Hello,

We supply spraying contractors who treat small, steep and wet fields where a tractor can't go. We'd like you to design a six-rotor crop-spraying drone of the 10 litre class for them. We expect to take 200 a year.

It must lift 10 kg of liquid and hover for ten minutes with the tank full at take-off. At 5 m/s it should treat a strip 4 m wide at 15 to 20 litres a hectare. Our customers already own 22.2 V, 16 Ah, 25C battery packs, 76 x 190 x 62 mm and 1.95 kg each, and it has to fly on those.

Two people lift it off the trailer, so it may weigh 18 kg at most with packs in and the tank empty. Two aircraft must travel on one trailer floor, 1.95 m wide and 3.0 m long.

It will stand on cut stubble up to 60 mm high with nothing but its legs touching. Pilots set it down with a full tank at up to 0.4 m/s, sometimes on two feet first. It works in sun and spray drift, and is rinsed with a hose every evening.

A broken arm must be changed at the field's edge with hand keys, without opening any liquid line. Anyone must be able to make the rotors dead without opening the aircraft.

We aim to pay about €7,500 each, without packs, with the tooling recovered in the first year's 200.

The builder has the usual light-engineering workshop: welding, printing, sheet work, machining and routing. Outside firms do castings, forgings, extrusions, every kind of moulding, tube bending, coatings and circuit boards.

Please tell us plainly where you can't meet something.

Regards

# The design

## What 10 kg of liquid makes of the aircraft

The dry mass budget is 14.4 kg with two packs. The parts as drawn may bring it to about 16 kg before cables, so I size for about 26 kg at take-off: 255 N, or 42.5 N a rotor. Each rotor must also give about twice that for control, 82 N.

Ten minutes from 80% of 16 Ah allows 77 A. At 44.4 V that is 3.4 kW, or 560 W a rotor after 60 W for the pump. A 584 mm propeller has a disc of 0.268 m², and its ideal hover power is 42.5 N x 8.05 m/s = 342 W. Motor and propeller together must therefore reach 61%. That mass leaves out the cables: at the full 18 kg dry it is 382 W and 68%.

For landing, the foot's sole gives an estimated 11 mm at 600 N. Two feet first at 0.4 m/s then means 9 mm and 490 N a foot. I design the legs for 600 N, with 150 N sideways or 240 N of drag as well.

## Choices that set the layout

| Question | Taken | Alternative | Why it loses |
|---|---|---|---|
| Two on a trailer | Fixed arms, folding blades: 1,738 x about 1,340 mm | Rigid blades: 1,984 x 1,796 mm | Two need 3.6 m of floor, unless each rotor is turned to a set position and tied |
| | | Folding arms | Six hinges in a 43 N m load path, for room that isn't needed |
| Packs | Two in series, about 67 A | Two in parallel, about 134 A | Four times the heat in the same lead |
| Propeller | 584 mm | 508 mm | Needs 393 W ideal, so 70% efficiency |
| Arm tube | Carbon, 139 g | Aluminium of the same size, 242 g | 0.6 kg more on six arms |
| Hub plates | Aluminium sheet | Carbon laminate | Saves at most 0.75 kg on two plates; the price aim decides |
| Nozzles | Boom on the undercarriage | Under the motors | Changing an arm would open a hose |
| Tank | Rotomoulded | Blow-moulded | Each €10,000 of extra tooling adds €50 an aircraft |

The tank hangs centrally under the hub, so the balance stays close as it empties. The packs lie above the hub, one each side, under a canopy.

## Six rotors on 1,400 mm

Neighbouring rotor axes are 700 mm apart, which leaves 116 mm between tips. Each 180 rpm/V motor drives its propeller directly. At 3,700 rpm and 85% motor efficiency, 560 W gives 1.23 N m against 1.3 rated. At 82 N the torque rises with thrust to 2.4 N m, against 2.5 peak. Two ball bearings carry each shaft. Friction holds the folded blades; in flight their own pull holds them out.

An arm is a 30 x 27 mm tube in two split clamps 80 mm apart. At the outer clamp 82 N x 526 mm = 43 N m, which is 47 MPa in the tube. The inner clamp answers with 43 / 0.08 = 540 N. The clamps stand between two 1.9 mm plates 40 mm apart. Key holes in the top plate reach the cap screws, and one screw from below stops the tube from turning.

## Legs that also carry the sprayer

Two bent hoops of 18 x 2 mm tube splay 18 degrees, to a track of 540 mm. Side rails and a cross tube join them at 173 mm height, through tees that are bonded and screwed. Screw holes at the rail ends lie inside the tees. I estimate 210 MPa in the hoops, 205 in the rails and 195 in the cross tube, against 240 at yield. This must be tested.

The cross tube carries the pump and both booms. The spray tips, the lowest points apart from the legs, stand 83 mm above the ground.

## From filler to fan

A side filler lets the tank be filled with the canopy on. It would trap air in the top, so a breather with a float valve stands there. Liquid runs through a cock on the outlet, a line filter, flow meter and diaphragm pump to four nozzles with drip valves.

A filter in the outlet itself could be cleaned only with the tank empty. A blocked filter prevents that and puts spray liquid on someone's hands. With the cock shut, the line filter pulls off it and unscrews while the tank is full. It has about 15 cm² of mesh and clears the pump's clamps by 10 mm.

The strip takes 0.12 ha/min, so the dose is 1.8 to 2.4 l/min. Four size 015 tips pass that at 1.7 to 3 bar. The pump gives up to 5 l/min and 5 bar. At 3 bar the liquid needs 12 W, or 0.04 N m at 3,000 rpm, against 0.15 rated.

## Materials and processes at 200 a year

| Pieces | Material | Process | What it asks |
|---|---|---|---|
| Hub and motor plates | 7075-T6 | Laser cut | Flat, through holes only |
| Pump plate | 6061-T6 | Laser cut | The same |
| Tube clamps, boom blocks | 6061-T6 | Milled | Half-round seats, 1 mm gap |
| Arms, booms | Carbon tube | Bought, cut | Stock sizes |
| Hoops | 6061-T4 tube | Bent, then aged to T6 | One plane, one radius |
| Rails, cross tube | 6061-T6 tube | Sawn, drilled | Straight, square ends |
| Tees | 6061-T6 | Milled, bored | Bores with room for adhesive |
| Spacers, hangers, masts | 6061-T6 | Turned | Round bar |
| Feet, arm grommets | EPDM | Moulded | Simple two-part moulds |
| Tank | HDPE | Rotomoulded | Even wall, draft |
| Filler neck, outlet boss | HDPE | Turned, spin-welded | Round flange |
| Filler cap; outlet cover | PP; acetal | Turned | Threads cut, no mould |
| Canopy | ASA | Vacuum formed | 3 degrees of draft |
| Canopy brackets | 5052-H32 | Laser cut, bent | One strip width |
| Tray, deck, controller carrier | Phenolic laminate | Routed | Flat, 3 mm |
| Gaskets; canopy washers; battery pads | FKM; EPDM; foam | Cut from sheet | Flat |
| Distribution board | FR4 | Etched, coated | Heavy copper |

Motors, propellers, electronics, pump, nozzles, fittings, hoses and fasteners are bought.

## Power, leads and vibration

Full thrust draws about 67 x 1.93^1.5 = 180 A. A slow 175 A fuse carries that briefly, and the packs can give 400 A. Alone, it would let a short in one speed controller burn its lead or stop all six rotors, so each motor outlet has a 60 A fuse under the board. That carries the motor's 50 A peak. A short of 1.1 kA is 18 times its rating and only 6 times the main one's, so it opens first. A landing with one rotor dead has to be tested, as the opposite one must then idle and four carry 255 / 4 = 64 N each. An arming plug at the tail, outside the canopy, closes the series link. Phase leads run inside the arms to plugs in the hub. The pump and flow-meter leads are tied to the rear tank hangers.

The flight controller and its carrier weigh about 0.1 kg. Four dampers of 0.4 N/mm put them at 20 Hz, well below the 62 Hz of hovering rotors.

## Building it and changing an arm

Each arm is finished on the bench with its motor and leads. The bottom plate takes clamps, board and speed controllers, then the arms and the top plate. Tank and undercarriage follow from below. Tray, electronics, packs and canopy go on top, then the propellers, and the arming plug last.

To change an arm, pull the arming plug, take off canopy and packs, pull its motor plug, remove one locating screw and slacken four cap screws. It then draws out sideways.

## Check against the brief

| Target | Verdict |
|---|---|
| 10 kg, ten minutes | To be tested; about 11 minutes only if motor and propeller reach 70%, which 67 A assumes. Short of the 61 to 68% above, propeller or mass must change |
| 15 to 20 l/ha at 5 m/s | Met by the tips' ratings |
| 4 m strip | To be tested; fans reach about 6 m across from 1.5 m height in still air |
| Customers' packs | Met in size and current, two in series: 400 A against about 180. The buyer must say which plug they carry |
| 18 kg | To be tested by weighing; 14.4 kg budgeted, about 16 plus cables expected, whose mass must still be summed |
| Two on the trailer | Met: 1,738 mm wide of 1,950, about 2.7 m of 3.0 for two |
| 60 mm stubble | Met standing: 83 mm, less about 1 mm of foot travel |
| 0.4 m/s on two feet | To be tested; 490 N against 600 |
| Drift and rinsing | To be tested; board coated, speed controllers potted, motor bases drain. For sun, the heat under the canopy must be worked out and a UV-stable tank grade named |
| Arm change | Met; no liquid line is opened |
| Dead from outside | Not met while the rotors turn: the arming plug lies inside the ring of propellers, so they must first be stopped by radio. Each aircraft is to come with a hand-held stop transmitter for a helper, not in the parts list yet, which the receiver obeys as well as the pilot's, but nobody else can stop the rotors. In flight it may only start a landing; its range and false trips have to be tested. The buyer must say whether that will do; if not, a stop that anyone can reach from outside the ring must be added |
| 200 a year | Not shown: 80 milled clamp and block halves an aircraft make 16,000 a year, and their hours must be worked out |
| €7,500 | Not costed: parts, hours and tooling must be priced before release; aluminium sheet, the rotomoulded tank, formed canopy and turned fittings serve it |

Still open, with what must change:
- An outer tip touches flat ground if the aircraft tilts about 8 degrees over its feet, and 60 mm stubble at about 2. The booms must sit higher or hinge.
- The hoops have little margin to yield, and the rails and cross tube hardly more. They need thicker walls, such as 2.5, 3 and 2 mm.
- There is no sieve in the filler, so coarse dirt can reach the cock before the filter. The neck needs a basket.
- About 30 ml runs out of filter and hose when the filter is taken off, so gloves stay on. A drain with a catch bottle is missing.

design.py (build123d, millimetres) builds the pieces and their assembly, and ends with product, the parts list, where each made piece names the folder of its shop programs. Its other words: bodies: what moves as one, the first standing still; joins: how the copies of a body hold; joints: a tree, each at 0 in the pose drawn; stops: copies that meet at the end of a range; loops: pins that close a linkage; springs: their two ends; cables: drawn only; order: each copy with the way it comes from, and how far; show: about six seconds of the product at work; along: threaded on before the wire is fixed; carries: the load of its use; yearly: how many are made in a year; spec: the ratings, loads, sizes and flows of such a product; drives: what moves each axis; tools: tool points with their payload; balances: it walks, flies, swims or balances. Part 1 of 4:

FILE: design.py
"""Six-rotor crop sprayer of the 10 litre class. The nose points to -y, the spray boom lies along x."""
import functools
import math

from build123d import *


UP = (Align.CENTER, Align.CENTER, Align.MIN)
DOWN = (Align.CENTER, Align.CENTER, Align.MAX)
CUT = Mode.SUBTRACT
SIDES = (-1, 1)

# Screws, nuts and washers, all stainless
M3, M4, M5, M6 = 3, 4, 5, 6
CLEAR = {M3: 3.4, M4: 4.5, M5: 5.5, M6: 6.6}
PITCH = {M3: 0.5, M4: 0.7, M5: 0.8, M6: 1}
CAP_HEAD = {M3: (5.5, 3, 2.5), M4: (7, 4, 3), M6: (10, 6, 5)}  # ISO 4762: across, high, key
BUTTON_HEAD = {M3: (5.7, 1.65, 2), M4: (7.6, 2.2, 2.5), M6: (10.5, 3.3, 4)}  # ISO 7380
WASHER = {M3: (7, 3.2, 0.5), M4: (9, 4.3, 0.8), M6: (18, 6.4, 1.6)}  # ISO 7089, and ISO 7093 for M6: outside, bore, thick
NUT = {M3: (5.5, 2.4, 4), M4: (7, 2.9, 5), M6: (10, 5.2, 6)}  # across flats, the hexagon's height, and an ISO 10511 lock nut's
LEAD_IN = 0.3

# Hub
SHEET = 1.9
ARM_Z, HUB_GAP = 526, 40
FLOOR_Z, CEILING_Z = ARM_Z - HUB_GAP / 2, ARM_Z + HUB_GAP / 2
BELLY_Z, TOP_Z = FLOOR_Z - SHEET, CEILING_Z + SHEET
HUB_W, HUB_L, HUB_R = 404, 432, 145
RIM, SPOKE = 25, 72  # what stays of a plate outside and between its windows
WINDOW_FROM, WINDOW_R = 164, 4
TOP_WINDOW_U, TOP_WINDOW_D, CORNER_WINDOW, CORNER_WINDOW_D = 147, 74, (144, 138), 32
NOSE_WINDOW_Y, NOSE_WINDOW_D = -104, 46
ARM_SLOT_U, ARM_SLOT_L, ARM_SLOT_W = 143, 44, 26
DRAIN_Y, DRAIN_D = 170, 22
HATCH, HATCH_R = 66, 20  # half the width of the top plate's opening
EDGING_T, EDGING_W = 0.8, 4
GROMMET_HOLE, GROMMET_BORE, GROMMET_D, GROMMET_T, GROMMET_LIP = 16, 12, 21, 2, 2
SPACER_D = 6

# Arms
AZIMUTHS = (0, 60, 120, 180, 240, 300)
MOTOR_U = 700
ARM_D, ARM_WALL = 30, 1.5  # stock carbon tube 30 x 27
ARM_FROM, ARM_TO = 82, 750
SPLIT = 1  # the gap that a clamp's screws draw on
ROOT_U, LOCATING_HOLE = (94, 174), 3.2
ROOT_W, ROOT_T, ROOT_SCREW, ROOT_PLATE_SCREW, KEY_HOLE = 46, 10, 19, 12.5, 6.2
MOUNT_U = (MOTOR_U - 42, MOTOR_U + 42)
MOUNT_W, MOUNT_T, MOUNT_SCREW, MOUNT_EYE = 50, 6, 21, (14, 5.5, 6)  # the eye: from the middle, from the back, diameter
MOUNT_SEAT_H, MOUNT_CAP_H = 22, 25  # crowns of 7 and 10: 110 and 80 MPa at 1.5 kN a screw, the cap's at its locating hole
MOTOR_Z = ARM_Z + MOUNT_SEAT_H + SHEET
PLATE_L, PLATE_W, PLATE_R, PLATE_HOLE = 93, 51, 2, 16
SLOT_AT, SLOT_L = 19, 13.5
CUP_DEPTH, CUP_WALL, CUP_LIP, CUP_SLEEVE, CUP_GRIP, CUP_SLOT = 8, 1.2, 1, 6, 1, (12.5, 4)  # the grommets in the arms' ends

# Motors, 6215 outrunners
MOTOR_D, MOTOR_H, MOTOR_BASE_H, MOTOR_BOLTS = 70, 36, 6, 32
STATOR_D, STACK, STATOR_Z, COIL_END, TEETH, MAGNETS, AIR_GAP = 62, 15, 11, 3, 24, 28, 0.3
SHAFT_D, BEARING_D, BEARING_W, BEARING_Z = 10, 19, 5, (2.5, 25)  # two 6800 bearings
BEARING_TUBE_D, BEARING_TUBE_H = 24, 30
PILOT_H, PROP_SCREW = 3, 11
PHASE_LEAD, PHASE_PITCH = 3.5, 4

# Folding propellers, 23 x 8.8 inch
PIVOT, PIVOT_D, SHANK_W, SHANK_T, CHEEK = 30, 5, 22, 8, 3
PROP_PITCH, PROP_HUB_H = 224, 2 * CHEEK + SHANK_T + 0.2
BLADE_ROWS = [(15, 19, 6.5), (28, 24, 6.5), (50, 42, 5.5), (85, 52, 4.5), (135, 49, 3.6), (190, 39, 2.8), (240, 26, 2), (262, 12, 1.2)]  # from the pivot, chord, thickness

# Undercarriage
LEG_D, LEG_WALL, LEG_Y, LEG_CORNER, LEG_BEND, SPLAY = 18, 2, 190, 115, 45, 18
RAIL_WALL, CROSS_WALL = 2.5, 1.5
LEG_CLAMP_X, LEG_CLAMP_W, LEG_CLAMP_H, LEG_CLAMP_T, LEG_CLAMP_SCREW = 77, 34, 13, 8, 13
HOOP_Z = BELLY_Z - LEG_CLAMP_H
FOOT_R, FOOT_NECK, FOOT_TOP, FOOT_SOLE, FOOT_GRIP = 14.5, 23, 28, 21, 0.8
RAIL_Z = 173
RAIL_X = LEG_CORNER + (HOOP_Z - RAIL_Z) * math.tan(math.radians(SPLAY))
FOOT_X = LEG_CORNER + (HOOP_Z - FOOT_R) * math.tan(math.radians(SPLAY))
# At 600 N a foot, with 150 N sideways or 240 N of drag as well, hoops see 210 MPa, rails 205 and the cross tube 195
TEE_W, TEE_L, TEE_R, TEE_CROTCH, TEE_BORE, TEE_LEAD_IN = 24, 44, 10, 8.5, LEG_D + 0.3, 0.5  # the bores slide over painted tube
LEG_SOCKET, RAIL_SOCKET = (16, 46), (10.5, 29)  # a tee's socket: its floor and mouth, from the sleeve's axis
SOCKET_BOLT = 9  # from the floor
RAIL_L, CROSS_L = 2 * (LEG_Y - LEG_SOCKET[0]), 2 * (RAIL_X - RAIL_SOCKET[0])

# Boom and nozzles
BOOM_D, BOOM_WALL, BOOM_FROM, BOOM_TO = 16, 1, 139, 866  # stock carbon tube 16 x 14
BOOM_PLUG_HEAD, BOOM_PLUG_L, BOOM_PLUG_SKIN, BOOM_PLUG_GRIP = 3, 11, 1.2, 0.6
BOOM_RISE = 30
BOOM_Z = RAIL_Z + BOOM_RISE
BLOCK_L, BLOCK_T, BLOCK_BELOW, BLOCK_ABOVE, BLOCK_BEVEL, BLOCK_SCREWS = 50, 12, 12, 11, 5, 26
BLOCK_SCREW_Z = (BOOM_RISE + LEG_D / 2 - BOOM_D / 2) / 2
NOZZLE_X = (312, 850)
NOZZLE_CLAMP_X, NOZZLE_CLAMP_W, NOZZLE_CLAMP_H, NOZZLE_CLAMP_T, NOZZLE_CLAMP_SCREW = 11, 33, 14, 6, 13  # crowns of 6: 130 MPa at 1.5 kN a screw
NOZZLE_FLANGE, BARREL_D, BARREL_END, BARREL_THREAD = 6, 20, -94, 10  # heights count from the boom's axis
PORT_Z, PORT_X, PORT_D = -33, 38, 15
G18, G18_PITCH, G38, G38_PITCH = 9.73, 0.907, 16.66, 1.337  # pipe threads G1/8 and G3/8
VALVE_Z, VALVE_NECK, VALVE_SEAT, VALVE_D, VALVE_FROM, VALVE_TO, VALVE_LIFT = -70, 22, 28, 35, 20, 48, 1.5
STRAINER_T, NOZZLE_SEAL_T, TIP_T = 1, 2, 2.5
BARREL_PITCH, CAP_CORE, STRAINER_D, NOZZLE_SEAL_D = 1.5, 18.4, 17.5, 18  # strainer and seal pass the crests of the cap's thread
FITTING_H, FITTING_COLLAR, FITTING_STOP, SLEEVE = 18.5, 2.5, 2.5, 4.5
MAIN_HOSE, BRANCH_HOSE = (12, 8), (8, 5)  # outside, bore

# Pump
PUMP_X, PUMP_D, PUMP_MOTOR_L, PUMP_HEAD_L, PUMP_SWITCH_L = 13, 60, 96, 55, 19
PUMP_CLAMP_X, PUMP_FOOT_Y, PUMP_FOOT_H, PUMP_BRACKET_T = (-64, 0), 36, 7.5, 2
PUMP_PLATE_L, PUMP_PLATE_W = 88, 94
PUMP_PLATE_Z = RAIL_Z - LEG_CLAMP_H - SHEET
PUMP_Z = PUMP_PLATE_Z - PUMP_FOOT_H - PUMP_BRACKET_T - PUMP_D / 2
PUMP_PORT_X, BARB_L = 37, 16
PORT_BOSS_D, CRANK_BOSS_D, RIB_D, RIB_AT, END_CAP_L, MOTOR_SLOT_X = 23, 13, 9, 16, 7, -11
TIE_R, TIE_THREAD, SWITCH_THREAD, FOOT_WAIST = 25, 5, 6, 10
CRANK_X, THROW, CRANK_D, CRANK_BEARING_D, DIAPHRAGM_D, DIAPHRAGM_Z = 18, 1.5, 12, 21, 28, -20
TEE = (PUMP_X + PUMP_PORT_X, -22, 200)
METER = (0, 96, 214)

# Tank
TANK_WALL, PARTING_Z, TANK_BOTTOM, TANK_TOP = 2.5, 347, 262, 432
TANK_A, TANK_B = 188, 134  # half width and half length at the parting
TANK_ROWS = [(TANK_BOTTOM, 28, 28, 2), (268, 52, 44, 2.05), (275, 76, 59, 2.1), (284, 102, 77, 2.2), (294, 128, 94, 2.3), (303, 148, 107, 2.42), (312, 165, 118, 2.55), (320, 175.5, 125, 2.64),
             (328, 182.5, 130, 2.7), (337, 186.5, 133, 2.7),  # z, half width, half length, fullness
             *[(z, TANK_A - less, TANK_B - less, 2.7) for z, less in [(PARTING_Z, 0), (361, 0.5), (375, 1), (389, 1.8), (402, 3), (412, 4.7), (420, 8), (426, 13), (430, 20), (TANK_TOP, 28)]]]
TANK_FACET = 132
FILLER_X, FILLER_D, FILLER_BEND, FILLER_BLEND = 285, 70, 37, 8
NECK_D, NECK_PITCH, NECK_THREAD, NECK_FROM, NECK_TO, NECK_BORE, MOUTH_D = 66, 3, 14, 393, 427, 53, 57
OUTLET_D, OUTLET_PITCH, OUTLET_THREAD, OUTLET_Z, OUTLET_BORE, OUTLET_HOLE, OUTLET_FLANGE = 36, 2, 10, 245, 25, 32, 46
FLANGE_T = 3  # neck and outlet are turned with their threads and spin-welded into the tank
HANGER_X, HANGER_Y, HANGER_D, HANGER_COLLAR, HANGER_COLLAR_T, HANGER_SPIGOT, HANGER_THREAD = 88, 82, 12, 20, 2, 10, 13
COLUMN_SEAT, COLUMN_D, COLUMN_BORE, COLUMN_DRAFT, TANK_DRAFT = 402, 24, 12, 3, 1
BREATHER_Y, BREATHER_D, BREATHER_H, BREATHER_SPIGOT, BREATHER_NECK, BREATHER_BORE = -50, 20, 24, 12.8, 5, 6
GASKET_T, GASKET_SET = 2, 1.6  # free and squeezed
CAP_D, CAP_H, CAP_WALL, CAP_R = 74, 32, 3, 5
COVER_D, COVER_THREAD, COVER_FLOOR, OUTLET_GASKET_BORE = 48, 12, 12, 28
FLUTES, FLUTE_D, FLUTE_DEPTH, FLUTE_L = 8, 9.5, 2.5, 17
FILTER_D, FILTER_HEAD_D, FILTER_STEM, FILTER_RIM, FILTER_SKIRT, FILTER_END, FILTER_GRIP = 32, 38, 28, 34, 10, 74, 0.1  # lengths count from the stem's end
SCREEN_D, SCREEN_L, SCREEN_WALL, SCREEN_FLANGE, SCREEN_WINDOW = 24, 32, 1.5, 2, (9, 13.5)
COCK_D, COCK_BORE, COCK_FROM, COCK_TO, COCK_RIB, COCK_LEVER = 13, 6.4, 5.4, 12.5, 4.5, (8, 8, 26)
COVER_Z = OUTLET_Z - GASKET_SET - COVER_FLOOR
ELBOW_AXIS, ELBOW_REACH, ELBOW_STOP = 18, 30, 7

# Canopy; heights count from the top plate
CANOPY_W, CANOPY_L, CANOPY_R, CANOPY_DRAFT, CANOPY_WALL = 398, 426, 142, 3, 1.4
DOME, DOME_SHOULDER = (0, 0, 170, 470), 30  # a sphere: centre x and y, height over the hub's middle, radius
NOSE, NOSE_SHOULDER, NOSE_INSET = (0, -22, 171, 490), 18, 1
HIPS = [(side * 80, -80, 169, 510) for side in SIDES]
BROW = (0, 30, 182.5, 520)
TAB_W, TAB_H, TAB_BEVEL = 136, 6, 30  # its ends are bevelled by the trimming saw
KNOB_Y, KNOB_HOLE = -178, 8
REAR_KNOB_X, REAR_KNOB_Z = 42, 22
TRIM_SAW_D, NOTCH_Y, NOTCH_H = 80, 245, 22  # the saw that trims the rim cuts a notch for the arming socket
WASHER_D, WASHER_T = 22, 1.5
BRACKET_W, BRACKET_FOOT, BRACKET_TAB, BRACKET_R, BRACKET_SCREW, BRACKET_SCREW_AT = 30, 24, 18, 2, 8, 16
CLINCH_HOLE = 6.4

# Batteries and electronics
LAMINATE, TRAY_W, TRAY_L, TRAY_R, TRAY_POST_U, TRAY_POST_H = 3, 264, 244, 50, 116, 15
TRAY_Z = TOP_Z + TRAY_POST_H
TRAY_HATCH, TRAY_WINDOWS = (60, 132), [(0, 36, 56), (-76, 48, 26), (76, 48, 26)]  # y, width, length
TRAY_NOTCH_W, TRAY_NOTCH_Y, KEY_WAY = 86, 86, 4.5
PACK_X, PACK = 84, (76, 190, 62)
PAD = (56, 180, 5)
PACK_Z = TRAY_Z + LAMINATE + PAD[2]
STRAP_Y, STRAP_W, STRAP_T, STRAP_SLOT = 45, 20, 1.5, (4, 24)
DECK_W, DECK_L, DECK_POST, DECK_POST_H, DECK_POST_STUD = 84, 200, (33, 76), 20, 8
DECK_SLOT_Y, DECK_SLOT = 52, (56, 16)
DECK_Z = TRAY_Z + LAMINATE + DECK_POST_H
AVIONICS_Z = DECK_Z + LAMINATE
# The rotors turn at 47 to 100 Hz. The deck, on posts that stand on the top plate, rings at 200 Hz; the flight controller floats on its dampers at 20 Hz
CARRIER, CARRIER_WINDOW, DAMPER_AT = (80, 72), (30, 46), (31.5, 27)
DAMPER_D, DAMPER_H, DAMPER_NECK, DAMPER_LIP, DAMPER_BORE = 13, 10, 7, (10, 2), 4
CARRIER_Z = AVIONICS_Z + DAMPER_H
CONTROLLER_Z = CARRIER_Z + LAMINATE
CONTROLLER, SIGNAL_PITCH, SIGNAL_TIERS, SIGNAL_DEPTH, SIGNAL_PROUD = (48, 72, 22), 15, (6, 15), 5, 4
SIGNAL_PLUG, DATA_PLUG, SUPPLY_PLUG = (5, 4.2), (8.8, 4.2), (13.6, 5)  # JST GH with 3 and 6 poles, JST PH with 6
MODULE_Y, POWER_MODULE, RECEIVER, UNIT_LEAD_H = 81, (54, 34, 14), (50, 34, 13), 7
MODULE_PORT_X, COAX_X, JACK_L = 21, 21, 5
AERIAL_X, AERIAL_Y, AERIAL_D, AERIAL_L, AERIAL_STUD, AERIAL_PITCH = 177, 127, 9, 105, 8, 0.75
MAST_X, MAST_Y, MAST_D, MAST_H, MAST_THREAD, GNSS_D, GNSS_H, GNSS_EAR = 36, -112, 8, 110, 10, 62, 15, (12, 3)
GNSS_Z = TRAY_Z + LAMINATE + MAST_H
LAMP_Y, LAMP = 200, (25, 12, 12)
BOARD_FLAT, BOARD_R, BOARD_T, BOARD_HOLE, BOARD_POST_U, BOARD_POST_H = 62, 20, 2, 14, 59, 10
BOARD_Z = FLOOR_Z + BOARD_POST_H
BOARD_TOP = BOARD_Z + BOARD_T
BOARD_SCREW_HOLE, BATTERY_HOLE = 3.2, 8.2
MOTOR_FUSE, MOTOR_FUSE_U = (12, 8, 6), 35
BATTERY_PADS = [(s * 24, 0, 0) for s in SIDES]
TERMINAL_W, TERMINAL_H, TERMINAL_THREAD, TERMINAL_CHEEK = 16, 12, 10, 1.8
TERMINAL_TOP = BOARD_TOP + TERMINAL_H
MAIN_LEAD, LUG_W, LUG_T, LUG_NECK, LUG_L = 8, 12, 2, 12, 26  # 6 AWG
CONTACT_WASHER = (12, 6.1, 1.2, 1.4)  # NF E 25-511 Z, M6: outside, bore, thick, fitted height
CLIP_X, CLIP_Y, CLIP_W, CLIP_T, CLIP_SCREW = -16, 106, 10, 1.2, 11  # the P-clip on the minus lead
PUMP_OUTLET, MODULE_OUTLET = (-16, -24), (16, -24)
XT60, XT60_PINS, XT60_PIN_HOLE, XT60_REACH, XT60_PLUG_L = (17, 15.6, 8.2), 7.2, 2.7, 15.35, 12
XT30, XT30_PINS, XT30_PIN_HOLE, XT30_PLUG_L = (5.2, 10.2, 10), 5, 1.8, 8
ESC_FROM, ESC, ESC_SCREWS, ESC_OUTLET_H = 102, (56, 16, 30), (110, 146), 17
REGULATOR_BAY, REGULATOR_FROM, REGULATOR, REGULATOR_SCREWS, REGULATOR_LEAD_H = 150, 30, (46, 26, 16), (38, 66), 11
MAIN_SOCKET, MAIN_BASE, MAIN_PINS, MAIN_PLUG_L = (34, 16, 22), 4, 8, 24
MAIN_SOCKET_X, MAIN_SOCKET_Y, ARMING_Y = 62, 159, CANOPY_L / 2  # their mouths
MAIN_Z = TOP_Z + MAIN_BASE + MAIN_SOCKET[1] / 2
EAR, BUSH, PLUG_GRIP = 8, 7, 0.02  # fixing ears with threaded bushes, outside the live parts
MAIN_SOCKET_SCREW = (MAIN_SOCKET[0] + EAR) / 2
FUSE_STUDS, FUSE_BLADE, FUSE_BODY = 30, (12, 41, 1), (12, 16, 8)  # MIDI bolt-down fuse, ISO 8820-5 SF30
FUSE_X, FUSE_Y = 2, MAIN_SOCKET_Y - MAIN_PINS - FUSE_STUDS / 2  # the rear stud is in line with the plus pole
FUSE_BASE, FUSE_COLLAR, FUSE_STUD_L, FUSE_EAR = (24, 58, 6), 1, 12, (16, -15)
FUSE_COVER_H, FUSE_COVER_T, FUSE_LATCH = 16, 1.5, (10, 0.5)
FUSE_Z = TOP_Z + FUSE_BASE[2]
MR60, MR60_PINS, MR60_PLUG_L = (20.4, 8, 16), 6, 9
PUMP_LEAD, METER_LEAD, STRAP_TIE, TUBE_TIE_X, HANGER_TIE_Z = 4.5, 2.5, (2.5, 1), -98, 466


def polar(azimuth, u, v=0, z=0):
    """The point u along an arm and v to its left."""
    c, s = math.cos(math.radians(azimuth)), math.sin(math.radians(azimuth))
    return (u * c - v * s, u * s + v * c, z)


def ball(x, y, height, radius):
    """The centre of a roof sphere."""
    return Vector(x, y, height - math.sqrt(radius ** 2 - x ** 2 - y ** 2))


BAYS = [a + 30 for a in AZIMUTHS]  # the sectors between the arms
MAIN_SOCKETS = [(180, MAIN_SOCKET_X, -MAIN_SOCKET_Y), (0, MAIN_SOCKET_X, MAIN_SOCKET_Y), (90, ARMING_Y, 0)]  # azimuth, u, v: left pack, right pack, arming plug
ROOT_HOLES = [polar(a, u, s * ROOT_SCREW) for a in AZIMUTHS for u in ROOT_U for s in SIDES]
CAP_HOLES = [polar(a, u, s * ROOT_PLATE_SCREW) for a in AZIMUTHS for u in ROOT_U for s in SIDES]
ARM_HOLES = [(u, 0, -ARM_D / 2) for u in (ROOT_U[0], MOUNT_U[0])]
LOCATING_HOLES = [polar(a, ROOT_U[0]) for a in AZIMUTHS]
BLOCK_GROOVES = [("cross tube's seat", 0, LEG_D), ("boom's seat", BOOM_RISE, BOOM_D)]
BLOCK_HOLES = [(s * BLOCK_SCREWS / 2, BLOCK_SCREW_Z, 0) for s in SIDES]
LEG_CLAMPS = [(sx * LEG_CLAMP_X, sy * LEG_Y) for sy in SIDES for sx in SIDES]
SPACERS = [(x, y + s * LEG_CLAMP_SCREW, 0) for x, y in LEG_CLAMPS for s in SIDES]
HANGERS = [(sx * HANGER_X, sy * HANGER_Y, 0) for sy in SIDES for sx in SIDES]
BOARD_POSTS = [polar(a, BOARD_POST_U) for a in AZIMUTHS if a % 180]
ESC_HOLES = [polar(a, u) for a in BAYS for u in ESC_SCREWS]
TRAY_POSTS = [polar(a, TRAY_POST_U) for a in AZIMUTHS]
DECK_POSTS = [(sx * DECK_POST[0], sy * DECK_POST[1], 0) for sy in SIDES for sx in SIDES]
DAMPERS = [(sx * DAMPER_AT[0], sy * DAMPER_AT[1], 0) for sy in SIDES for sx in SIDES]
SOCKET_HOLES = [polar(a, u - MAIN_SOCKET[2] / 2, v + s * MAIN_SOCKET_SCREW) for a, u, v in MAIN_SOCKETS for s in SIDES]
FUSE_EARS = [(s * FUSE_EAR[0], s * FUSE_EAR[1], 0) for s in SIDES]
FUSE_HOLES = [(FUSE_X + x, FUSE_Y + y, 0) for x, y, _ in FUSE_EARS]
FUSE_LUGS = [Pos(0, s * FUSE_STUDS / 2) * Rot(0, 0, turn) for s, turn in zip(SIDES, (180, -90))]  # to the board, and from the right pack's socket
CLIP_HOLE = (CLIP_X - CLIP_SCREW, CLIP_Y, 0)
REGULATOR_HOLES = [polar(REGULATOR_BAY, u) for u in REGULATOR_SCREWS]
AERIALS = [(s * AERIAL_X, AERIAL_Y, 0) for s in SIDES]
MASTS = [(s * MAST_X, MAST_Y, 0) for s in SIDES]
# A key reaches the inner clamps' screws through deck, pads and tray
NOSE_KEY_WAYS = [polar(240, ROOT_U[0], ROOT_SCREW), polar(300, ROOT_U[0], -ROOT_SCREW)]
PAD_KEY_WAYS = [polar(a, ROOT_U[0], s * ROOT_SCREW) for a, s in ((0, -1), (0, 1), (60, -1), (300, 1))]
PUMP_FEET = [(x, s * PUMP_FOOT_Y, 0) for x in PUMP_CLAMP_X for s in SIDES]
PUMP_TIES = [(TIE_R * math.sin(math.radians(a)), TIE_R * math.cos(math.radians(a))) for a in (0, 120, 240)]  # y, z
PUMP_CLAMP_HOLES = [(x, s * LEG_CLAMP_SCREW, 0) for x in PUMP_CLAMP_X for s in SIDES]

# Each knob's seat on the canopy's outside, with z along the outward normal
FRONT_LEAN = math.degrees(math.asin((BROW[1] - KNOB_Y) / BROW[3]))
REAR_LEAN = 90 - CANOPY_DRAFT
FRONT_KNOB = Pos(ball(*BROW)) * Rot(FRONT_LEAN, 0, 0) * Pos(0, 0, BROW[3])
REAR_KNOB = Pos(REAR_KNOB_X, CANOPY_L / 2 - REAR_KNOB_Z * math.tan(math.radians(CANOPY_DRAFT)), REAR_KNOB_Z) * Rot(-REAR_LEAN, 0, 0)
UNDER_KNOB = CANOPY_WALL + WASHER_T  # down to the bracket's face
FRONT_SEAT, REAR_SEAT = ((knob * Pos(0, 0, -UNDER_KNOB - SHEET / 2)).position for knob in (FRONT_KNOB, REAR_KNOB))
FRONT_RISER = FRONT_SEAT.Y + BRACKET_TAB * math.cos(math.radians(FRONT_LEAN))
REAR_HEEL = REAR_SEAT.Y + (REAR_SEAT.Z - SHEET / 2) * math.tan(math.radians(CANOPY_DRAFT))
# The brackets' middle lines as (y, z), from the foot up
FRONT_BRACKET = [(FRONT_RISER + BRACKET_FOOT, SHEET / 2), (FRONT_RISER, SHEET / 2),
                 (FRONT_RISER, FRONT_SEAT.Z + BRACKET_TAB * math.sin(math.radians(FRONT_LEAN))),
                 (FRONT_SEAT.Y - WASHER_D / 2 * math.cos(math.radians(FRONT_LEAN)), FRONT_SEAT.Z - WASHER_D / 2 * math.sin(math.radians(FRONT_LEAN)))]
REAR_BRACKET = [(REAR_HEEL - BRACKET_FOOT, SHEET / 2), (REAR_HEEL, SHEET / 2),
                (REAR_SEAT.Y - WASHER_D / 2 * math.cos(math.radians(REAR_LEAN)), REAR_SEAT.Z + WASHER_D / 2 * math.sin(math.radians(REAR_LEAN)))]
FRONT_FEET, REAR_FEET = ([(s * BRACKET_SCREW, y, 0) for s in SIDES] for y in (FRONT_RISER + BRACKET_SCREW_AT, REAR_HEEL - BRACKET_SCREW_AT))
BRACKET_HOLES = FRONT_FEET + [(REAR_KNOB_X + x, y, 0) for x, y, _ in REAR_FEET]


# ---------------------------------------------------------------- hub and arms

def hub_windows():
    """The four windows between the arms, out to the rim."""
    with BuildSketch() as windows:
        with GridLocations(HUB_W - 2 * HUB_R, HUB_L - 2 * HUB_R, 2, 2):
            Circle(HUB_R - RIM)
        Circle(WINDOW_FROM, mode=CUT)
        with PolarLocations(0, 3):
            Rectangle(2 * HUB_L, SPOKE, mode=CUT)
        Rectangle(WINDOW_FROM, 2 * HUB_L, mode=CUT)  # nose and tail stay closed
        fillet(windows.vertices(), WINDOW_R)
    return windows.sketch


def make_bottom_plate():
    windows = hub_windows()
    with BuildPart() as plate:
        with BuildSketch():
            RectangleRounded(HUB_W, HUB_L, HUB_R)
            add(windows, mode=CUT)
            with PolarLocations(ARM_SLOT_U, 6):
                SlotOverall(ARM_SLOT_L, ARM_SLOT_W, mode=CUT)
            with Locations((0, -DRAIN_Y), (0, DRAIN_Y)):
                Circle(DRAIN_D / 2, mode=CUT)
            Circle(GROMMET_HOLE / 2, mode=CUT)
            with Locations(*ROOT_HOLES, *LOCATING_HOLES, *SPACERS, *BOARD_POSTS, *ESC_HOLES, *REGULATOR_HOLES):
                Circle(CLEAR[M3] / 2, mode=CUT)
            with Locations(*HANGERS, *AERIALS):
                Circle(CLEAR[M6] / 2, mode=CUT)
        extrude(amount=SHEET)
    return plate.part


def hatch(grow=0):
    """The top plate's opening, through which the distribution board lifts out."""
    with BuildSketch() as outline:
        RegularPolygon(HATCH + grow, 6, major_radius=False)
        fillet(outline.vertices(), HATCH_R + grow)
    return outline.sketch


def make_top_plate():
    opening = hatch()
    with BuildPart() as plate:
        with BuildSketch():
            RectangleRounded(HUB_W, HUB_L, HUB_R)
            with Locations((0, -HUB_L / 2)):
                RectangleRounded(TAB_W + 6, HUB_L - CANOPY_L + 2 * CANOPY_WALL + 2, 1, mode=CUT)  # notch for the canopy's tab
            with Locations(*[polar(bay, TOP_WINDOW_U) for bay in BAYS if bay % 90]):
                Circle(TOP_WINDOW_D / 2, mode=CUT)
            with PolarLocations(ARM_SLOT_U, 6):
                SlotOverall(ARM_SLOT_L, ARM_SLOT_W, mode=CUT)
            with GridLocations(2 * CORNER_WINDOW[0], 2 * CORNER_WINDOW[1], 2, 2):
                Circle(CORNER_WINDOW_D / 2, mode=CUT)
            with Locations((0, NOSE_WINDOW_Y)):
                Circle(NOSE_WINDOW_D / 2, mode=CUT)
            add(opening, mode=CUT)
            with Locations(*CAP_HOLES, *SPACERS, *TRAY_POSTS, *DECK_POSTS, *SOCKET_HOLES, *FUSE_HOLES, CLIP_HOLE, *BRACKET_HOLES):
                Circle(CLEAR[M3] / 2, mode=CUT)
            with Locations(*ROOT_HOLES):
                Circle(KEY_HOLE / 2, mode=CUT)  # an arm is slackened, levelled and tightened through these
        extrude(amount=SHEET)
    return plate.part


def make_hatch_edging():
    """Keeps the battery leads off the plate's edge."""
    outside, edge, inside = hatch(EDGING_W), hatch(), hatch(-EDGING_T)
    with BuildPart() as edging:
        with BuildSketch(Plane.XY.offset(-EDGING_T)):
            add(outside)
            add(inside, mode=CUT)
        extrude(amount=SHEET + 2 * EDGING_T)
        with BuildSketch():
            add(outside)
            add(edge, mode=CUT)
        extrude(amount=SHEET, mode=CUT)
    return edging.part


def make_hub_spacer():
    with BuildPart() as spacer:
        Cylinder(SPACER_D / 2, HUB_GAP, align=UP)
        chamfer(spacer.edges().filter_by(GeomType.CIRCLE), LEAD_IN)
        Hole(CLEAR[M3] / 2)
    return spacer.part


def clamp_half(bore, width, height, thick, screw, hole, eye=None):
    """Half a tube clamp, under the tube's axis, which runs along x. A seat's screw holes are tapped, a cap's are clear."""
    with BuildPart() as half:
        with BuildSketch(Plane.YZ):
            with Locations((0, -SPLIT / 2)):
                Rectangle(width, height - SPLIT / 2, align=(Align.CENTER, Align.MAX))
            Circle(bore / 2, mode=CUT)
            if eye:
                with Locations(*[(s * eye[0], eye[1] - height) for s in SIDES]):
                    Circle(eye[2] / 2, mode=CUT)  # lightening
        extrude(amount=thick / 2, both=True)
        with Locations(*[(0, s * screw, 0) for s in SIDES]):
            Hole(hole / 2)
    return half.part


ROOT = (ARM_D, ROOT_W, HUB_GAP / 2, ROOT_T, ROOT_SCREW)
LEG_CLAMP = (LEG_D, LEG_CLAMP_W, LEG_CLAMP_H, LEG_CLAMP_T, LEG_CLAMP_SCREW)
NOZZLE_CLAMP = (BOOM_D, NOZZLE_CLAMP_W, NOZZLE_CLAMP_H, NOZZLE_CLAMP_T, NOZZLE_CLAMP_SCREW)


def make_root_seat():
    half = clamp_half(*ROOT, M3)
    with BuildPart() as seat:
        add(half)
        Hole(M3 / 2)  # for the locating screw
    return seat.part


def make_root_cap():
    half = clamp_half(*ROOT, CLEAR[M3])
    with BuildPart() as cap:
        add(half)
        with Locations(*[(0, s * ROOT_PLATE_SCREW, 0) for s in SIDES]):
            Hole(M3 / 2)  # for the top plate
    return cap.part


def make_mount_seat():
    return clamp_half(ARM_D, MOUNT_W, MOUNT_SEAT_H, MOUNT_T, MOUNT_SCREW, M3, MOUNT_EYE)


def make_mount_cap():
    half = clamp_half(ARM_D, MOUNT_W, MOUNT_CAP_H, MOUNT_T, MOUNT_SCREW, CLEAR[M3], MOUNT_EYE)
    with BuildPart() as cap:
        add(half)
        Hole(M3 / 2)  # for the locating screw
    return cap.part


def make_leg_seat():
    return clamp_half(*LEG_CLAMP, M3)


def make_leg_cap():
    return clamp_half(*LEG_CLAMP, CLEAR[M3])


def make_nozzle_seat():
    return clamp_half(*NOZZLE_CLAMP, M3)


def make_nozzle_clamp():
    return clamp_half(*NOZZLE_CLAMP, CLEAR[M3])


def tube(d, wall, start, end):
    """A length of tube along x."""
    with BuildPart() as length:
        with BuildSketch(Plane.YZ.offset(start)):
            Circle(d / 2)
            Circle(d / 2 - wall, mode=CUT)
        extrude(amount=end - start)
    return length.part


def make_arm_tube():
    with BuildPart() as arm:
        add(tube(ARM_D, ARM_WALL, ARM_FROM, ARM_TO))
        with Locations(*ARM_HOLES):
            Cylinder(LOCATING_HOLE / 2, ARM_D, mode=CUT)  # two screws' tips keep the motor upright
    return arm.part


def make_arm_grommet():
    """From the tube's end. Its slot keeps the three phase leads off the tube's edge."""
    outside = ARM_D / 2 - ARM_WALL + CUP_GRIP / 2
    with BuildPart() as cup:
        Cylinder(outside, CUP_DEPTH, align=DOWN)
        chamfer(cup.edges().sort_by(Axis.Z)[0], 1)
        Cylinder(ARM_D / 2, CUP_LIP, align=UP)
        with Locations((0, 0, CUP_WALL - CUP_DEPTH)):
            Cylinder(outside - CUP_WALL - CUP_GRIP / 2, CUP_DEPTH + CUP_LIP, align=UP, mode=CUT)
        for grow, mode in ((CUP_WALL, Mode.ADD), (0, CUT)):
            with BuildSketch(Plane.XY.offset(-CUP_DEPTH)):
                RectangleRounded(CUP_SLOT[0] + 2 * grow, CUP_SLOT[1] + 2 * grow, 1 + grow)
            extrude(amount=CUP_SLEEVE, mode=mode)
    return cup.part


def make_motor_plate():
    with BuildPart() as plate:
        with BuildSketch():
            RectangleRounded(PLATE_L, PLATE_W, PLATE_R)
            Circle(PLATE_HOLE / 2, mode=CUT)
            with PolarLocations(SLOT_AT, 4, 45):
                SlotOverall(SLOT_L, CLEAR[M4], mode=CUT)
            with GridLocations(MOUNT_U[1] - MOUNT_U[0], 2 * MOUNT_SCREW, 2, 2):
                Circle(CLEAR[M3] / 2, mode=CUT)
        extrude(amount=SHEET)
    return plate.part


# ---------------------------------------------------------------- motors and propellers

def make_motor_base():
    with BuildPart() as base:
        Cylinder(STATOR_D / 2 + 1, MOTOR_BASE_H, align=UP)
        chamfer(base.edges().sort_by(Axis.Z)[0], 1.5)
        with PolarLocations(STATOR_D / 2 - 7, 3, 90, 270):
            Cylinder(5, MOTOR_BASE_H, align=UP, mode=CUT)  # air and drain
        Cylinder(BEARING_TUBE_D / 2, BEARING_TUBE_H, align=UP)
        Cylinder(BEARING_D / 2 - 1.5, BEARING_TUBE_H, align=UP, mode=CUT)
        Cylinder(BEARING_D / 2, BEARING_Z[0] + BEARING_W, align=UP, mode=CUT)
        with Locations((0, 0, BEARING_Z[1] - 0.5)):
            Cylinder(BEARING_D / 2, BEARING_TUBE_H, align=UP, mode=CUT)
        with PolarLocations(MOTOR_BOLTS / 2, 4, 45):
            Cylinder(M4 / 2, MOTOR_BASE_H, align=UP, mode=CUT)
        with Locations((STATOR_D / 2, 0, 0.5)):
            Box(10, 4 * PHASE_PITCH, MOTOR_BASE_H - 0.5, align=UP)  # lead outlet
    return base.part


def make_motor_stator():
    with BuildPart() as stator:
        with BuildSketch(Plane.XY.offset(STATOR_Z)):
            Circle(STATOR_D / 2)
            Circle(BEARING_TUBE_D / 2, mode=CUT)
        extrude(amount=STACK)
        with BuildSketch(Plane.XY.offset(STATOR_Z - COIL_END)):
            Circle(STATOR_D / 2 - 1.5)
            Circle(STATOR_D / 2 - 11, mode=CUT)
        extrude(amount=STACK + 2 * COIL_END)  # coils
        with PolarLocations(STATOR_D / 2, TEETH):
            Box(24, 1, MOTOR_H, align=UP, mode=CUT)
    return stator.part


def make_motor_bearing():
    with BuildPart() as bearing:
        with BuildSketch():
            Circle(BEARING_D / 2)
            Circle(SHAFT_D / 2, mode=CUT)
        extrude(amount=BEARING_W)
        chamfer(bearing.edges().filter_by(GeomType.CIRCLE), LEAD_IN)
    return bearing.part


def make_motor_wave_washer():
    with BuildPart() as washer:
        with BuildSketch():
            Circle(BEARING_D / 2 - 0.1)
            Circle(BEARING_D / 2 - 2, mode=CUT)
        extrude(amount=0.5)
    return washer.part


def make_motor_bell():
    skirt, lid, iron = MOTOR_BASE_H + 1, MOTOR_H - 4, MOTOR_D / 2 - 1.7
    with BuildPart() as bell:
        with BuildSketch(Plane.XZ):
            Polygon((0, BEARING_Z[0] - 1.5), (SHAFT_D / 2 + 1.5, BEARING_Z[0] - 1.5), (SHAFT_D / 2 + 1.5, BEARING_Z[0]), (SHAFT_D / 2 - 0.02, BEARING_Z[0]),
                    (SHAFT_D / 2 - 0.02, BEARING_TUBE_H), (SHAFT_D / 2 + 1.5, BEARING_TUBE_H), (SHAFT_D / 2 + 1.5, BEARING_TUBE_H + 0.5), (PROP_SCREW + 5, BEARING_TUBE_H + 0.5),
                    (PROP_SCREW + 7, lid), (iron, lid - 1), (iron, skirt), (MOTOR_D / 2, skirt), (MOTOR_D / 2, lid), (MOTOR_D / 2 - 2, lid + 2),
                    (PROP_SCREW + 5, MOTOR_H), (SHAFT_D / 2, MOTOR_H), (SHAFT_D / 2, MOTOR_H + PILOT_H), (0, MOTOR_H + PILOT_H), align=None)
        revolve(axis=Axis.Z)
        with BuildSketch(Plane.XY.offset(STATOR_Z)):
            Circle(iron + 0.5)
            Circle(STATOR_D / 2 + AIR_GAP, mode=CUT)
            with PolarLocations(STATOR_D / 2, MAGNETS):
                Rectangle(4, 1.2, mode=CUT)
        extrude(amount=STACK)  # magnets
        with BuildSketch(Plane.XY.offset(lid - 2)):
            with PolarLocations(25, 6):
                RectangleRounded(10, 15, 4)
        extrude(amount=10, mode=CUT)  # air windows
        with Locations(*[(0, s * PROP_SCREW, MOTOR_H) for s in SIDES]):
            Cylinder(M3 / 2, 6, align=DOWN, mode=CUT)
    return bell.part


def make_propeller_hub():
    with BuildPart() as hub:
        with BuildSketch():
            SlotCenterToCenter(2 * PIVOT, SHANK_W + 2, rotation=90)
        extrude(amount=PROP_HUB_H)
        with Locations(*[(0, s * (PIVOT + 4 - 0.1), CHEEK) for s in SIDES]):
            Box(2 * SHANK_W, SHANK_W + 8, SHANK_T + 0.2, align=UP, mode=CUT)  # forks; their backs stop the blades
        with Locations(*[(0, s * PIVOT, 0) for s in SIDES]):
            Cylinder(PIVOT_D / 2, PROP_HUB_H, align=UP)
        with BuildSketch(Plane.XY.offset(PROP_HUB_H)):
            with Locations(*[(0, s * PIVOT) for s in SIDES]):
                Circle(4.25)
                RegularPolygon(2, 6, major_radius=False, mode=CUT)
        extrude(amount=3)  # heads of the pivot bolts
        Cylinder(SHAFT_D / 2 + 0.02, PROP_HUB_H, align=UP, mode=CUT)
        with Locations(*[(0, s * PROP_SCREW, 0) for s in SIDES]):
            Cylinder(CLEAR[M3] / 2, PROP_HUB_H, align=UP, mode=CUT)
    return hub.part


def blade(hand):
    """A blade along +x from its pivot. hand 1 turns anticlockwise, with its leading edge toward +y."""
    with BuildPart() as part:
        for x, chord, thick in BLADE_ROWS:
            angle = math.degrees(math.atan(PROP_PITCH / (2 * math.pi * (PIVOT + x)))) * min((x - BLADE_ROWS[0][0]) / 35, 1)
            with BuildSketch(Plane.YZ.offset(x).rotated((hand * angle, 0, 0))):
                with BuildLine():
                    lead, trail = (hand * chord / 2, -0.15 * thick), (-hand * chord / 2, -0.3 * thick)
                    Spline(lead, (hand * 0.4 * chord, 0.25 * thick), (hand * 0.15 * chord, 0.55 * thick), (-hand * 0.2 * chord, 0.3 * thick), trail)
                    Spline(trail, (0, -0.4 * thick), (hand * 0.4 * chord, -0.4 * thick), lead)
                make_face()
        loft()
        with BuildSketch():
            Circle(SHANK_W / 2)
            Rectangle(SHANK_W - 2, SHANK_W, align=(Align.MIN, Align.CENTER))
            Circle(PIVOT_D / 2 + 0.03, mode=CUT)
        extrude(amount=SHANK_T / 2, both=True)
    return part.part


def make_anticlockwise_blade():
    return blade(1)


def make_clockwise_blade():
    return blade(-1)


# ---------------------------------------------------------------- undercarriage and boom

LEG_SHORT = FOOT_SOLE + WASHER[M6][2] - FOOT_R  # from the foot's centre up to the tube's end
LEG_END = (FOOT_X - LEG_SHORT * math.sin(math.radians(SPLAY)), FOOT_R + LEG_SHORT * math.cos(math.radians(SPLAY)))


def make_leg_hoop():
    with BuildPart() as hoop:
        with BuildLine(Plane.XZ) as path:
            FilletPolyline((-LEG_END[0], LEG_END[1]), (-LEG_CORNER, HOOP_Z), (LEG_CORNER, HOOP_Z), LEG_END, radius=LEG_BEND)
        with BuildSketch(Plane(path.line @ 0, z_dir=path.line % 0)):
            Circle(LEG_D / 2)
            Circle(LEG_D / 2 - LEG_WALL, mode=CUT)
        sweep(path=path.line)
        with Locations(*[(s * RAIL_X, 0, RAIL_Z) for s in SIDES]):
            Cylinder(CLEAR[M4] / 2, 2 * LEG_D, rotation=(90, 0, 0), mode=CUT)
    return hoop.part


def socket_tube(wall, length):
    """A tube between two tees. Its only holes lie deep in their sockets."""
    with BuildPart() as part:
        add(tube(LEG_D, wall, -length / 2, length / 2))
        with GridLocations(length - 2 * SOCKET_BOLT, 0, 2, 1):
            Hole(CLEAR[M4] / 2)
    return part.part


def make_side_rail():
    return socket_tube(RAIL_WALL, RAIL_L)


def make_cross_tube():
    return socket_tube(CROSS_WALL, CROSS_L)


def tube_tee(floor, mouth):
    """Its sleeve lies along x and slides on with its -x end first; its socket points to +y."""
    with BuildPart() as tee:
        with BuildSketch() as outline:
            Rectangle(TEE_L, TEE_W)
            Rectangle(TEE_W, mouth, align=(Align.CENTER, Align.MIN))
            fillet(outline.vertices().group_by(Axis.Y)[1].sort_by(Axis.X)[1:3], TEE_CROTCH)
        extrude(amount=TEE_W / 2, both=True)
        flanks = tee.edges().filter_by(Plane.XY).filter_by_position(Axis.X, -TEE_L / 2, TEE_L / 2, (False, False))
        fillet(flanks.filter_by_position(Axis.Y, -TEE_W, mouth, (True, False)), TEE_R)
        with Locations(Location((-TEE_L / 2, 0, 0), (0, -90, 0))):
            CounterSinkHole(TEE_BORE / 2, TEE_BORE / 2 + TEE_LEAD_IN, counter_sink_angle=90)
        with Locations(Location((0, mouth, 0), (-90, 0, 0))):
            CounterSinkHole(TEE_BORE / 2, TEE_BORE / 2 + TEE_LEAD_IN, mouth - floor, 90)
        with Locations((0, floor + SOCKET_BOLT, 0)):
            Hole(CLEAR[M4] / 2)
    return tee.part


def make_leg_tee():
    """The screw that places it crosses the leg in the middle of the sleeve, and draws into the socket's floor."""
    body = tube_tee(*LEG_SOCKET)
    with BuildPart() as tee:
        add(body)
        with Locations(Location((0, 0, 0), (-90, 0, 0))):
            Cylinder(CLEAR[M4] / 2, TEE_W, align=DOWN, mode=CUT)
            Cylinder(M4 / 2, LEG_SOCKET[0], align=UP, mode=CUT)
    return tee.part


def make_rail_tee():
    return tube_tee(*RAIL_SOCKET)


def make_foot():
    """Its ball is centred on the origin; the leg comes from +z and stands on a washer. The sole is the landing spring: 11 of travel at 600 N."""
    with BuildPart() as foot:
        with BuildSketch(Plane.XZ):
            with BuildLine():
                ball_end = CenterArc((0, 0), FOOT_R, -90, 90)
                flank = TangentArc(ball_end @ 1, (FOOT_NECK / 2, FOOT_TOP), tangent=(0, 1))
                bore = LEG_D / 2 - FOOT_GRIP / 2
                Polyline(flank @ 1, (bore + 0.8, FOOT_TOP), (bore, FOOT_TOP - 1.5), (bore, FOOT_SOLE - FOOT_R), (0, FOOT_SOLE - FOOT_R), ball_end @ 0)
            make_face()
        revolve(axis=Axis.Z)
    return foot.part


def boom_block(hole):
    """Half a block, lying under its split. The cross tube runs along x through the origin, the boom at y = BOOM_RISE."""
    with BuildPart() as block:
        with BuildSketch(Plane.YZ) as section:
            with Locations((-BLOCK_BELOW, -SPLIT / 2)):
                Rectangle(BLOCK_BELOW + BOOM_RISE + BLOCK_ABOVE, BLOCK_T - SPLIT / 2, align=(Align.MIN, Align.MAX))
            chamfer(section.vertices().group_by(Axis.Y)[0], BLOCK_BEVEL)
            for _, y, d in BLOCK_GROOVES:
                with Locations((y, 0)):
                    Circle(d / 2, mode=CUT)
        extrude(amount=BLOCK_L / 2, both=True)
        with Locations(*BLOCK_HOLES):
            Hole(hole / 2)
    return block.part


def make_boom_block():
    return boom_block(M4)


def make_boom_block_cap():
    return boom_block(CLEAR[M4])


def make_boom_tube():
    return tube(BOOM_D, BOOM_WALL, BOOM_FROM, BOOM_TO)


def make_boom_plug():
    """From the tube's end."""
    bore = BOOM_D / 2 - BOOM_WALL
    with BuildPart() as plug:
        Cylinder(BOOM_D / 2, BOOM_PLUG_HEAD, align=UP)
        fillet(plug.edges().sort_by(Axis.Z)[-1], BOOM_PLUG_SKIN)
        Cylinder(bore - BOOM_PLUG_SKIN, BOOM_PLUG_L, align=DOWN)
        with Locations(*[(0, 0, -2.4 * k) for k in range(1, 5)]):
            Cylinder(bore + BOOM_PLUG_GRIP / 2, 0.9, align=UP)  # ribs, which the tube bends back
        Cylinder(bore - 2 * BOOM_PLUG_SKIN, BOOM_PLUG_L, align=DOWN, mode=CUT)
    return plug.part


# ---------------------------------------------------------------- nozzles: origin on the boom's axis, +x toward the hub

def nozzle_body(ports):
    with BuildPart() as body:
        with BuildSketch(Plane.XY.offset(-NOZZLE_CLAMP_H)):
            RectangleRounded(2 * NOZZLE_CLAMP_X + 8, NOZZLE_CLAMP_W + 1, 4)
            with GridLocations(2 * NOZZLE_CLAMP_X, 2 * NOZZLE_CLAMP_SCREW, 2, 2):
                Circle(CLEAR[M3] / 2, mode=CUT)
        extrude(amount=-NOZZLE_FLANGE)
        with Locations((0, 0, BARREL_END)):
            Cylinder(BARREL_D / 2, -BARREL_END - NOZZLE_CLAMP_H, align=UP)
        with Locations(*[Location((0, 0, PORT_Z), (0, 90 * s, 0)) for s in ports]):
            Cylinder(PORT_D / 2, PORT_X, align=UP)
        with Locations(Location((0, 0, VALVE_Z), (0, 90, 0))):
            Cylinder(VALVE_NECK / 2, VALVE_SEAT, align=UP)
            Cylinder(2, VALVE_SEAT, align=UP, mode=CUT)  # from the seat to the tip
        with Locations(*[Location((s * PORT_X, 0, PORT_Z), (0, 90 * s, 0)) for s in ports]):
            Cylinder(3, PORT_X, align=DOWN, mode=CUT)
            Cylinder(G18 / 2, 8, align=DOWN, mode=CUT)
        with Locations((0, 0, PORT_Z + 3)):
            Cylinder(2.9, PORT_Z + 3 - VALVE_Z - 4, align=DOWN, mode=CUT)
        with Locations(Location((0, 0, VALVE_Z + 6), (0, 90, 0))):
            Cylinder(1.9, VALVE_SEAT, align=UP, mode=CUT)  # from the hose to the diaphragm
        with Locations((0, 0, BARREL_END)):
            Cylinder(6.5, VALVE_Z - BARREL_END + 1, align=UP, mode=CUT)
    return body.part


def make_inner_nozzle_body():
    return nozzle_body(SIDES)


def make_end_nozzle_body():
    return nozzle_body((1,))


def make_drip_valve_cap():
    """Along z, from the seat."""
    with BuildPart() as cap:
        with Locations((0, 0, VALVE_FROM - VALVE_SEAT)):
            Cylinder(VALVE_D / 2, VALVE_TO - VALVE_FROM, align=UP)
            fillet(cap.edges().filter_by(GeomType.CIRCLE), 4)
            with PolarLocations(VALVE_D / 2 + 1, 12):
                Cylinder(2, VALVE_TO - VALVE_FROM, align=UP, mode=CUT)  # grip
        Cylinder(VALVE_NECK / 2, VALVE_D, align=DOWN, mode=CUT)
        Cylinder(VALVE_NECK / 2 - 1.5, 3 + VALVE_LIFT, align=UP, mode=CUT)
        Cylinder(5, 16, align=UP, mode=CUT)
        Cylinder(0.75, VALVE_D, align=UP, mode=CUT)  # breather
    return cap.part


def make_drip_valve_diaphragm():
    with BuildPart() as diaphragm:
        Cylinder(VALVE_NECK / 2 - 1.55, 3, align=UP)
        Cylinder(2.9, 8, align=UP)  # spring guide
    return diaphragm.part


def make_drip_valve_spring():
    with BuildPart() as spring:
        Cylinder(4, 13, align=UP)
        Cylinder(3.2, 13, align=UP, mode=CUT)
    return spring.part


def make_nozzle_strainer():
    with BuildPart() as strainer:
        Cylinder(STRAINER_D / 2, STRAINER_T, align=DOWN)
        Cylinder(5.5, 18, align=UP)
        with Locations((0, 0, 17)):
            Cylinder(4.5, 20, align=DOWN, mode=CUT)
        with Locations((0, 0, 3)), PolarLocations(0, 2, angular_range=180):
            Box(12, 3, 12, align=UP, mode=CUT)  # windows, which carry the mesh
    return strainer.part


def ring(outside, bore, thick):
    with BuildPart() as flat:
        with BuildSketch():
            Circle(outside / 2)
            Circle(bore / 2, mode=CUT)
        extrude(amount=thick)
    return flat.part


def make_nozzle_seal():
    return ring(NOZZLE_SEAL_D, 8, NOZZLE_SEAL_T)


def make_spray_tip():
    with BuildPart() as tip:
        Cylinder(7.5, TIP_T, align=DOWN)
        Cylinder(5, 20, align=DOWN)
        with Locations((0, 0, -20)):
            Cone(2.5, 5, 3, align=DOWN)
        Cylinder(3, 17, align=DOWN, mode=CUT)
        Cylinder(0.75, 23, align=DOWN, mode=CUT)
        with Locations((0, 0, -23)):
            Box(12, 1, 3, mode=CUT)  # the slit lays the fan along the boom
    return tip.part


TIP_SEAT = -STRAINER_T - NOZZLE_SEAL_T + 0.3 - TIP_T

def make_nozzle_cap():
    """From the barrel's end."""
    with BuildPart() as cap:
        with BuildSketch(Plane.XZ):
            Polygon((BARREL_D / 2, BARREL_THREAD), (14, BARREL_THREAD), (14.5, -8), (12.5, -15), (8, -19), (5.1, -19), (5.1, TIP_SEAT),
                    (CAP_CORE / 2, TIP_SEAT), (CAP_CORE / 2, -2), (BARREL_D / 2, -2), align=None)
        revolve(axis=Axis.Z)
        with PolarLocations(15, 2, 60):
            with Locations((0, 0, 1)):
                Box(7, 3, 16)  # wings
    return cap.part


def make_nozzle_fitting():
    """Push-in fitting G1/8 for 8 mm hose."""
    with BuildPart() as body:
        Cylinder(6.9, FITTING_H, align=UP)
        chamfer(body.faces().sort_by(Axis.Z)[-1].edges(), 0.6)
        with BuildSketch():
            RegularPolygon(7, 6, major_radius=False)
        extrude(amount=5)
        Cylinder(G18 / 2, 6, align=DOWN)
        chamfer(body.faces().sort_by(Axis.Z)[0].edges(), G18_PITCH * 0.6)
        Cylinder(3, 3 * FITTING_H, mode=CUT)
        with Locations((0, 0, FITTING_H)):
            Cylinder(BRANCH_HOSE[0] / 2 + 0.1, FITTING_H - FITTING_STOP, align=DOWN, mode=CUT)  # the hose stops here
            Cylinder(BRANCH_HOSE[0] / 2 + 1, 6, align=DOWN, mode=CUT)
    return body.part


def push_in_collar(hose, proud, face):
    """The release collar on that face of its fitting."""
    with BuildPart() as collar:
        with Locations(face * Pos(0, 0, -SLEEVE)):
            Cylinder(hose / 2 + 0.95, SLEEVE + proud, align=UP)
        with Locations(face * Pos(0, 0, 1.1)):
            Cylinder(hose / 2 + 2, proud - 1.1, align=UP)
        chamfer(collar.faces().sort_by(face.z_axis)[-1].edges(), LEAD_IN)
        with Locations(face):
            Cylinder(hose / 2 - 0.1, 20, mode=CUT)  # its collet grips the hose
    return collar.part


def make_nozzle_fitting_collar():
    return push_in_collar(BRANCH_HOSE[0], FITTING_COLLAR, Pos(0, 0, FITTING_H))


# ---------------------------------------------------------------- pump: origin on the shaft, where the head meets the motor

def barb(hose, length):
    """A hose tail along z, from its shoulder."""
    with BuildPart() as tail:
        Cylinder(hose[1] / 2, length - 3, align=UP)
        with Locations((0, 0, length)):
            Cone(hose[1] / 2 + 0.3, hose[1] / 2 - 0.3, 3, align=DOWN)  # the barb stretches the hose
        Cylinder(hose[0] / 2 + 0.5, 4, align=DOWN)
    return tail.part


def make_pump_motor():
    with BuildPart() as motor:
        with BuildSketch(Plane.YZ):
            Circle(PUMP_D / 2)
        extrude(amount=-PUMP_MOTOR_L)
        fillet(motor.edges().sort_by(Axis.X)[0], 4)
        with BuildSketch(Plane.XY.offset(PUMP_D / 2 + PUMP_BRACKET_T)):
            with Locations((sum(PUMP_CLAMP_X) / 2 - PUMP_X, 0)):
                RectangleRounded(PUMP_CLAMP_X[1] - PUMP_CLAMP_X[0] + 18, 2 * PUMP_FOOT_Y + 18, 9)
            with Locations(*[(x - PUMP_X, y) for x, y, _ in PUMP_FEET]):
                Circle(FOOT_WAIST / 2, mode=CUT)
        extrude(amount=-PUMP_BRACKET_T)  # foot
        with Locations((sum(PUMP_CLAMP_X) / 2 - PUMP_X, 0, PUMP_D / 2)):
            Box(60, 24, 4, align=DOWN)
        with BuildSketch(Plane.YZ.offset(-8)):
            Circle(21)
        extrude(amount=16 - PUMP_MOTOR_L, mode=CUT)  # inside the field magnets
        with BuildSketch(Plane.YZ):
            Circle(4.03)
        extrude(amount=2 - PUMP_MOTOR_L, mode=CUT)  # its two bearings
        with BuildSketch(Plane.YZ), Locations(*PUMP_TIES):
            Circle(M4 / 2)
        extrude(amount=-TIE_THREAD - 2, mode=CUT)
        with BuildSketch(Plane.YZ.offset(END_CAP_L - PUMP_MOTOR_L)):
            Circle(PUMP_D / 2 + 1)
            Circle(PUMP_D / 2 - 0.6, mode=CUT)
        extrude(amount=-1, mode=CUT)  # seam of the brush cap
        with BuildSketch(Plane.XZ.offset(PUMP_D / 2 + 1)):
            with Locations((MOTOR_SLOT_X, -3)):
                SlotOverall(9, 3, rotation=90)
        extrude(amount=-3, mode=CUT)  # the can is staked onto its end shield
    return motor.part


def make_pump_rotor():
    with BuildPart() as rotor:
        for start, end, d in [(2.1 - PUMP_MOTOR_L, CRANK_X, 8), (8.1 - PUMP_MOTOR_L, -68, 16), (-68, -18, 41), (-18, -8.1, 12)]:  # shaft, commutator, armature, collar
            with BuildSketch(Plane.YZ.offset(start)):
                Circle(d / 2)
            extrude(amount=end - start)
        with BuildSketch(Plane.YZ.offset(CRANK_X)):
            with Locations((THROW, 0)):
                Circle(CRANK_D / 2)
        extrude(amount=4, both=True)  # eccentric
    return rotor.part


def make_pump_bearing():
    return ring(CRANK_BEARING_D, CRANK_D, 5)


def make_pump_diaphragm():
    """With the yoke that the eccentric's bearing strokes."""
    with BuildPart() as diaphragm:
        with BuildSketch(Plane.YZ.offset(CRANK_X)):
            SlotCenterToCenter(2 * THROW + 0.4, CRANK_BEARING_D + 5)
            Rectangle(8, -DIAPHRAGM_Z, align=(Align.CENTER, Align.MAX))
            SlotCenterToCenter(2 * THROW + 0.4, CRANK_BEARING_D + 0.06, mode=CUT)
        extrude(amount=2.5, both=True)
        with Locations((CRANK_X, 0, DIAPHRAGM_Z)):
            Cylinder(DIAPHRAGM_D / 2 - 0.03, 3, align=DOWN)
    return diaphragm.part


def make_pump_head():
    half, gallery = PUMP_D / 2 + 1, DIAPHRAGM_Z - 6
    tail = barb(MAIN_HOSE, BARB_L)
    with BuildPart() as head:
        with BuildSketch(Plane.YZ):
            RectangleRounded(2 * half, 2 * half, 12)
        extrude(amount=PUMP_HEAD_L)
        fillet(head.faces().sort_by(Axis.X)[-1].edges(), 3)
        with BuildSketch(Plane.YZ.offset(2)):
            with PolarLocations(half - 2, 4), GridLocations(0, 2 * RIB_AT, 1, 2):
                Circle(RIB_D / 2)
        extrude(amount=PUMP_HEAD_L - 7)  # ribs
        with BuildSketch(*[Plane.YZ.offset(x) for x in (10, 26, 47)]):
            Rectangle(3 * half, 3 * half)
            RectangleRounded(2 * half - 2, 2 * half - 2, 11, mode=CUT)
        extrude(amount=1.5, mode=CUT)  # joints of crankcase, valve plate and cover
        with Locations(*[Location((PUMP_PORT_X, s * half, 0), (-90 * s, 0, 0)) for s in SIDES]):
            with Locations((0, 0, 3)):
                Cylinder(PORT_BOSS_D / 2, 5, align=DOWN)
                add(tail)
        with Locations(Location((CRANK_X - 2, -half - 2, 0), (-90, 0, 0))):
            Cylinder(CRANK_BOSS_D / 2, 4, align=UP)  # the crankcase's plug
        with BuildSketch(Plane.YZ):
            Circle(17)
        extrude(amount=CRANK_X + 8, mode=CUT)  # crankcase
        with Locations((CRANK_X, 0, -12)):
            Cylinder(DIAPHRAGM_D / 2, -12 - gallery + 2.5, align=DOWN, mode=CUT)  # pump chamber
        for s in SIDES:  # suction and delivery ways; their check valves are not drawn
            with Locations(Location((PUMP_PORT_X, s * 15, 0), (-90 * s, 0, 0))):
                Cylinder(3, PUMP_D, align=UP, mode=CUT)
            with Locations((PUMP_PORT_X, s * 15, 3.5)):
                Cylinder(3.5, 6 - gallery, align=DOWN, mode=CUT)
            with Locations(((CRANK_X + PUMP_PORT_X) / 2, s * 11, gallery - 0.5)):
                Box(PUMP_PORT_X - CRANK_X + 2, 9, 3, mode=CUT)
        with BuildSketch(Plane.YZ), Locations(*PUMP_TIES):
            Circle(CLEAR[M4] / 2)
        extrude(amount=PUMP_HEAD_L, mode=CUT)
        with Locations(Location((PUMP_HEAD_L, 0, 0), (0, 90, 0))):
            Cylinder(G18 / 2, SWITCH_THREAD + 2, align=DOWN, mode=CUT)
    return head.part


def make_pump_switch():
    with BuildPart() as switch:
        with BuildSketch(Plane.YZ.offset(PUMP_HEAD_L)):
            RectangleRounded(35, 40, 6)
        extrude(amount=PUMP_SWITCH_L - 2)
        fillet(switch.faces().sort_by(Axis.X)[-1].edges(), 1.5)
        with Locations(Location((PUMP_HEAD_L, 0, 0), (0, 90, 0))):
            Cylinder(10, PUMP_SWITCH_L + 1, align=UP)
            Cylinder(2, PUMP_SWITCH_L + 7, align=UP)  # pressure screw
            Cylinder(G18 / 2, SWITCH_THREAD, align=DOWN)
    return switch.part
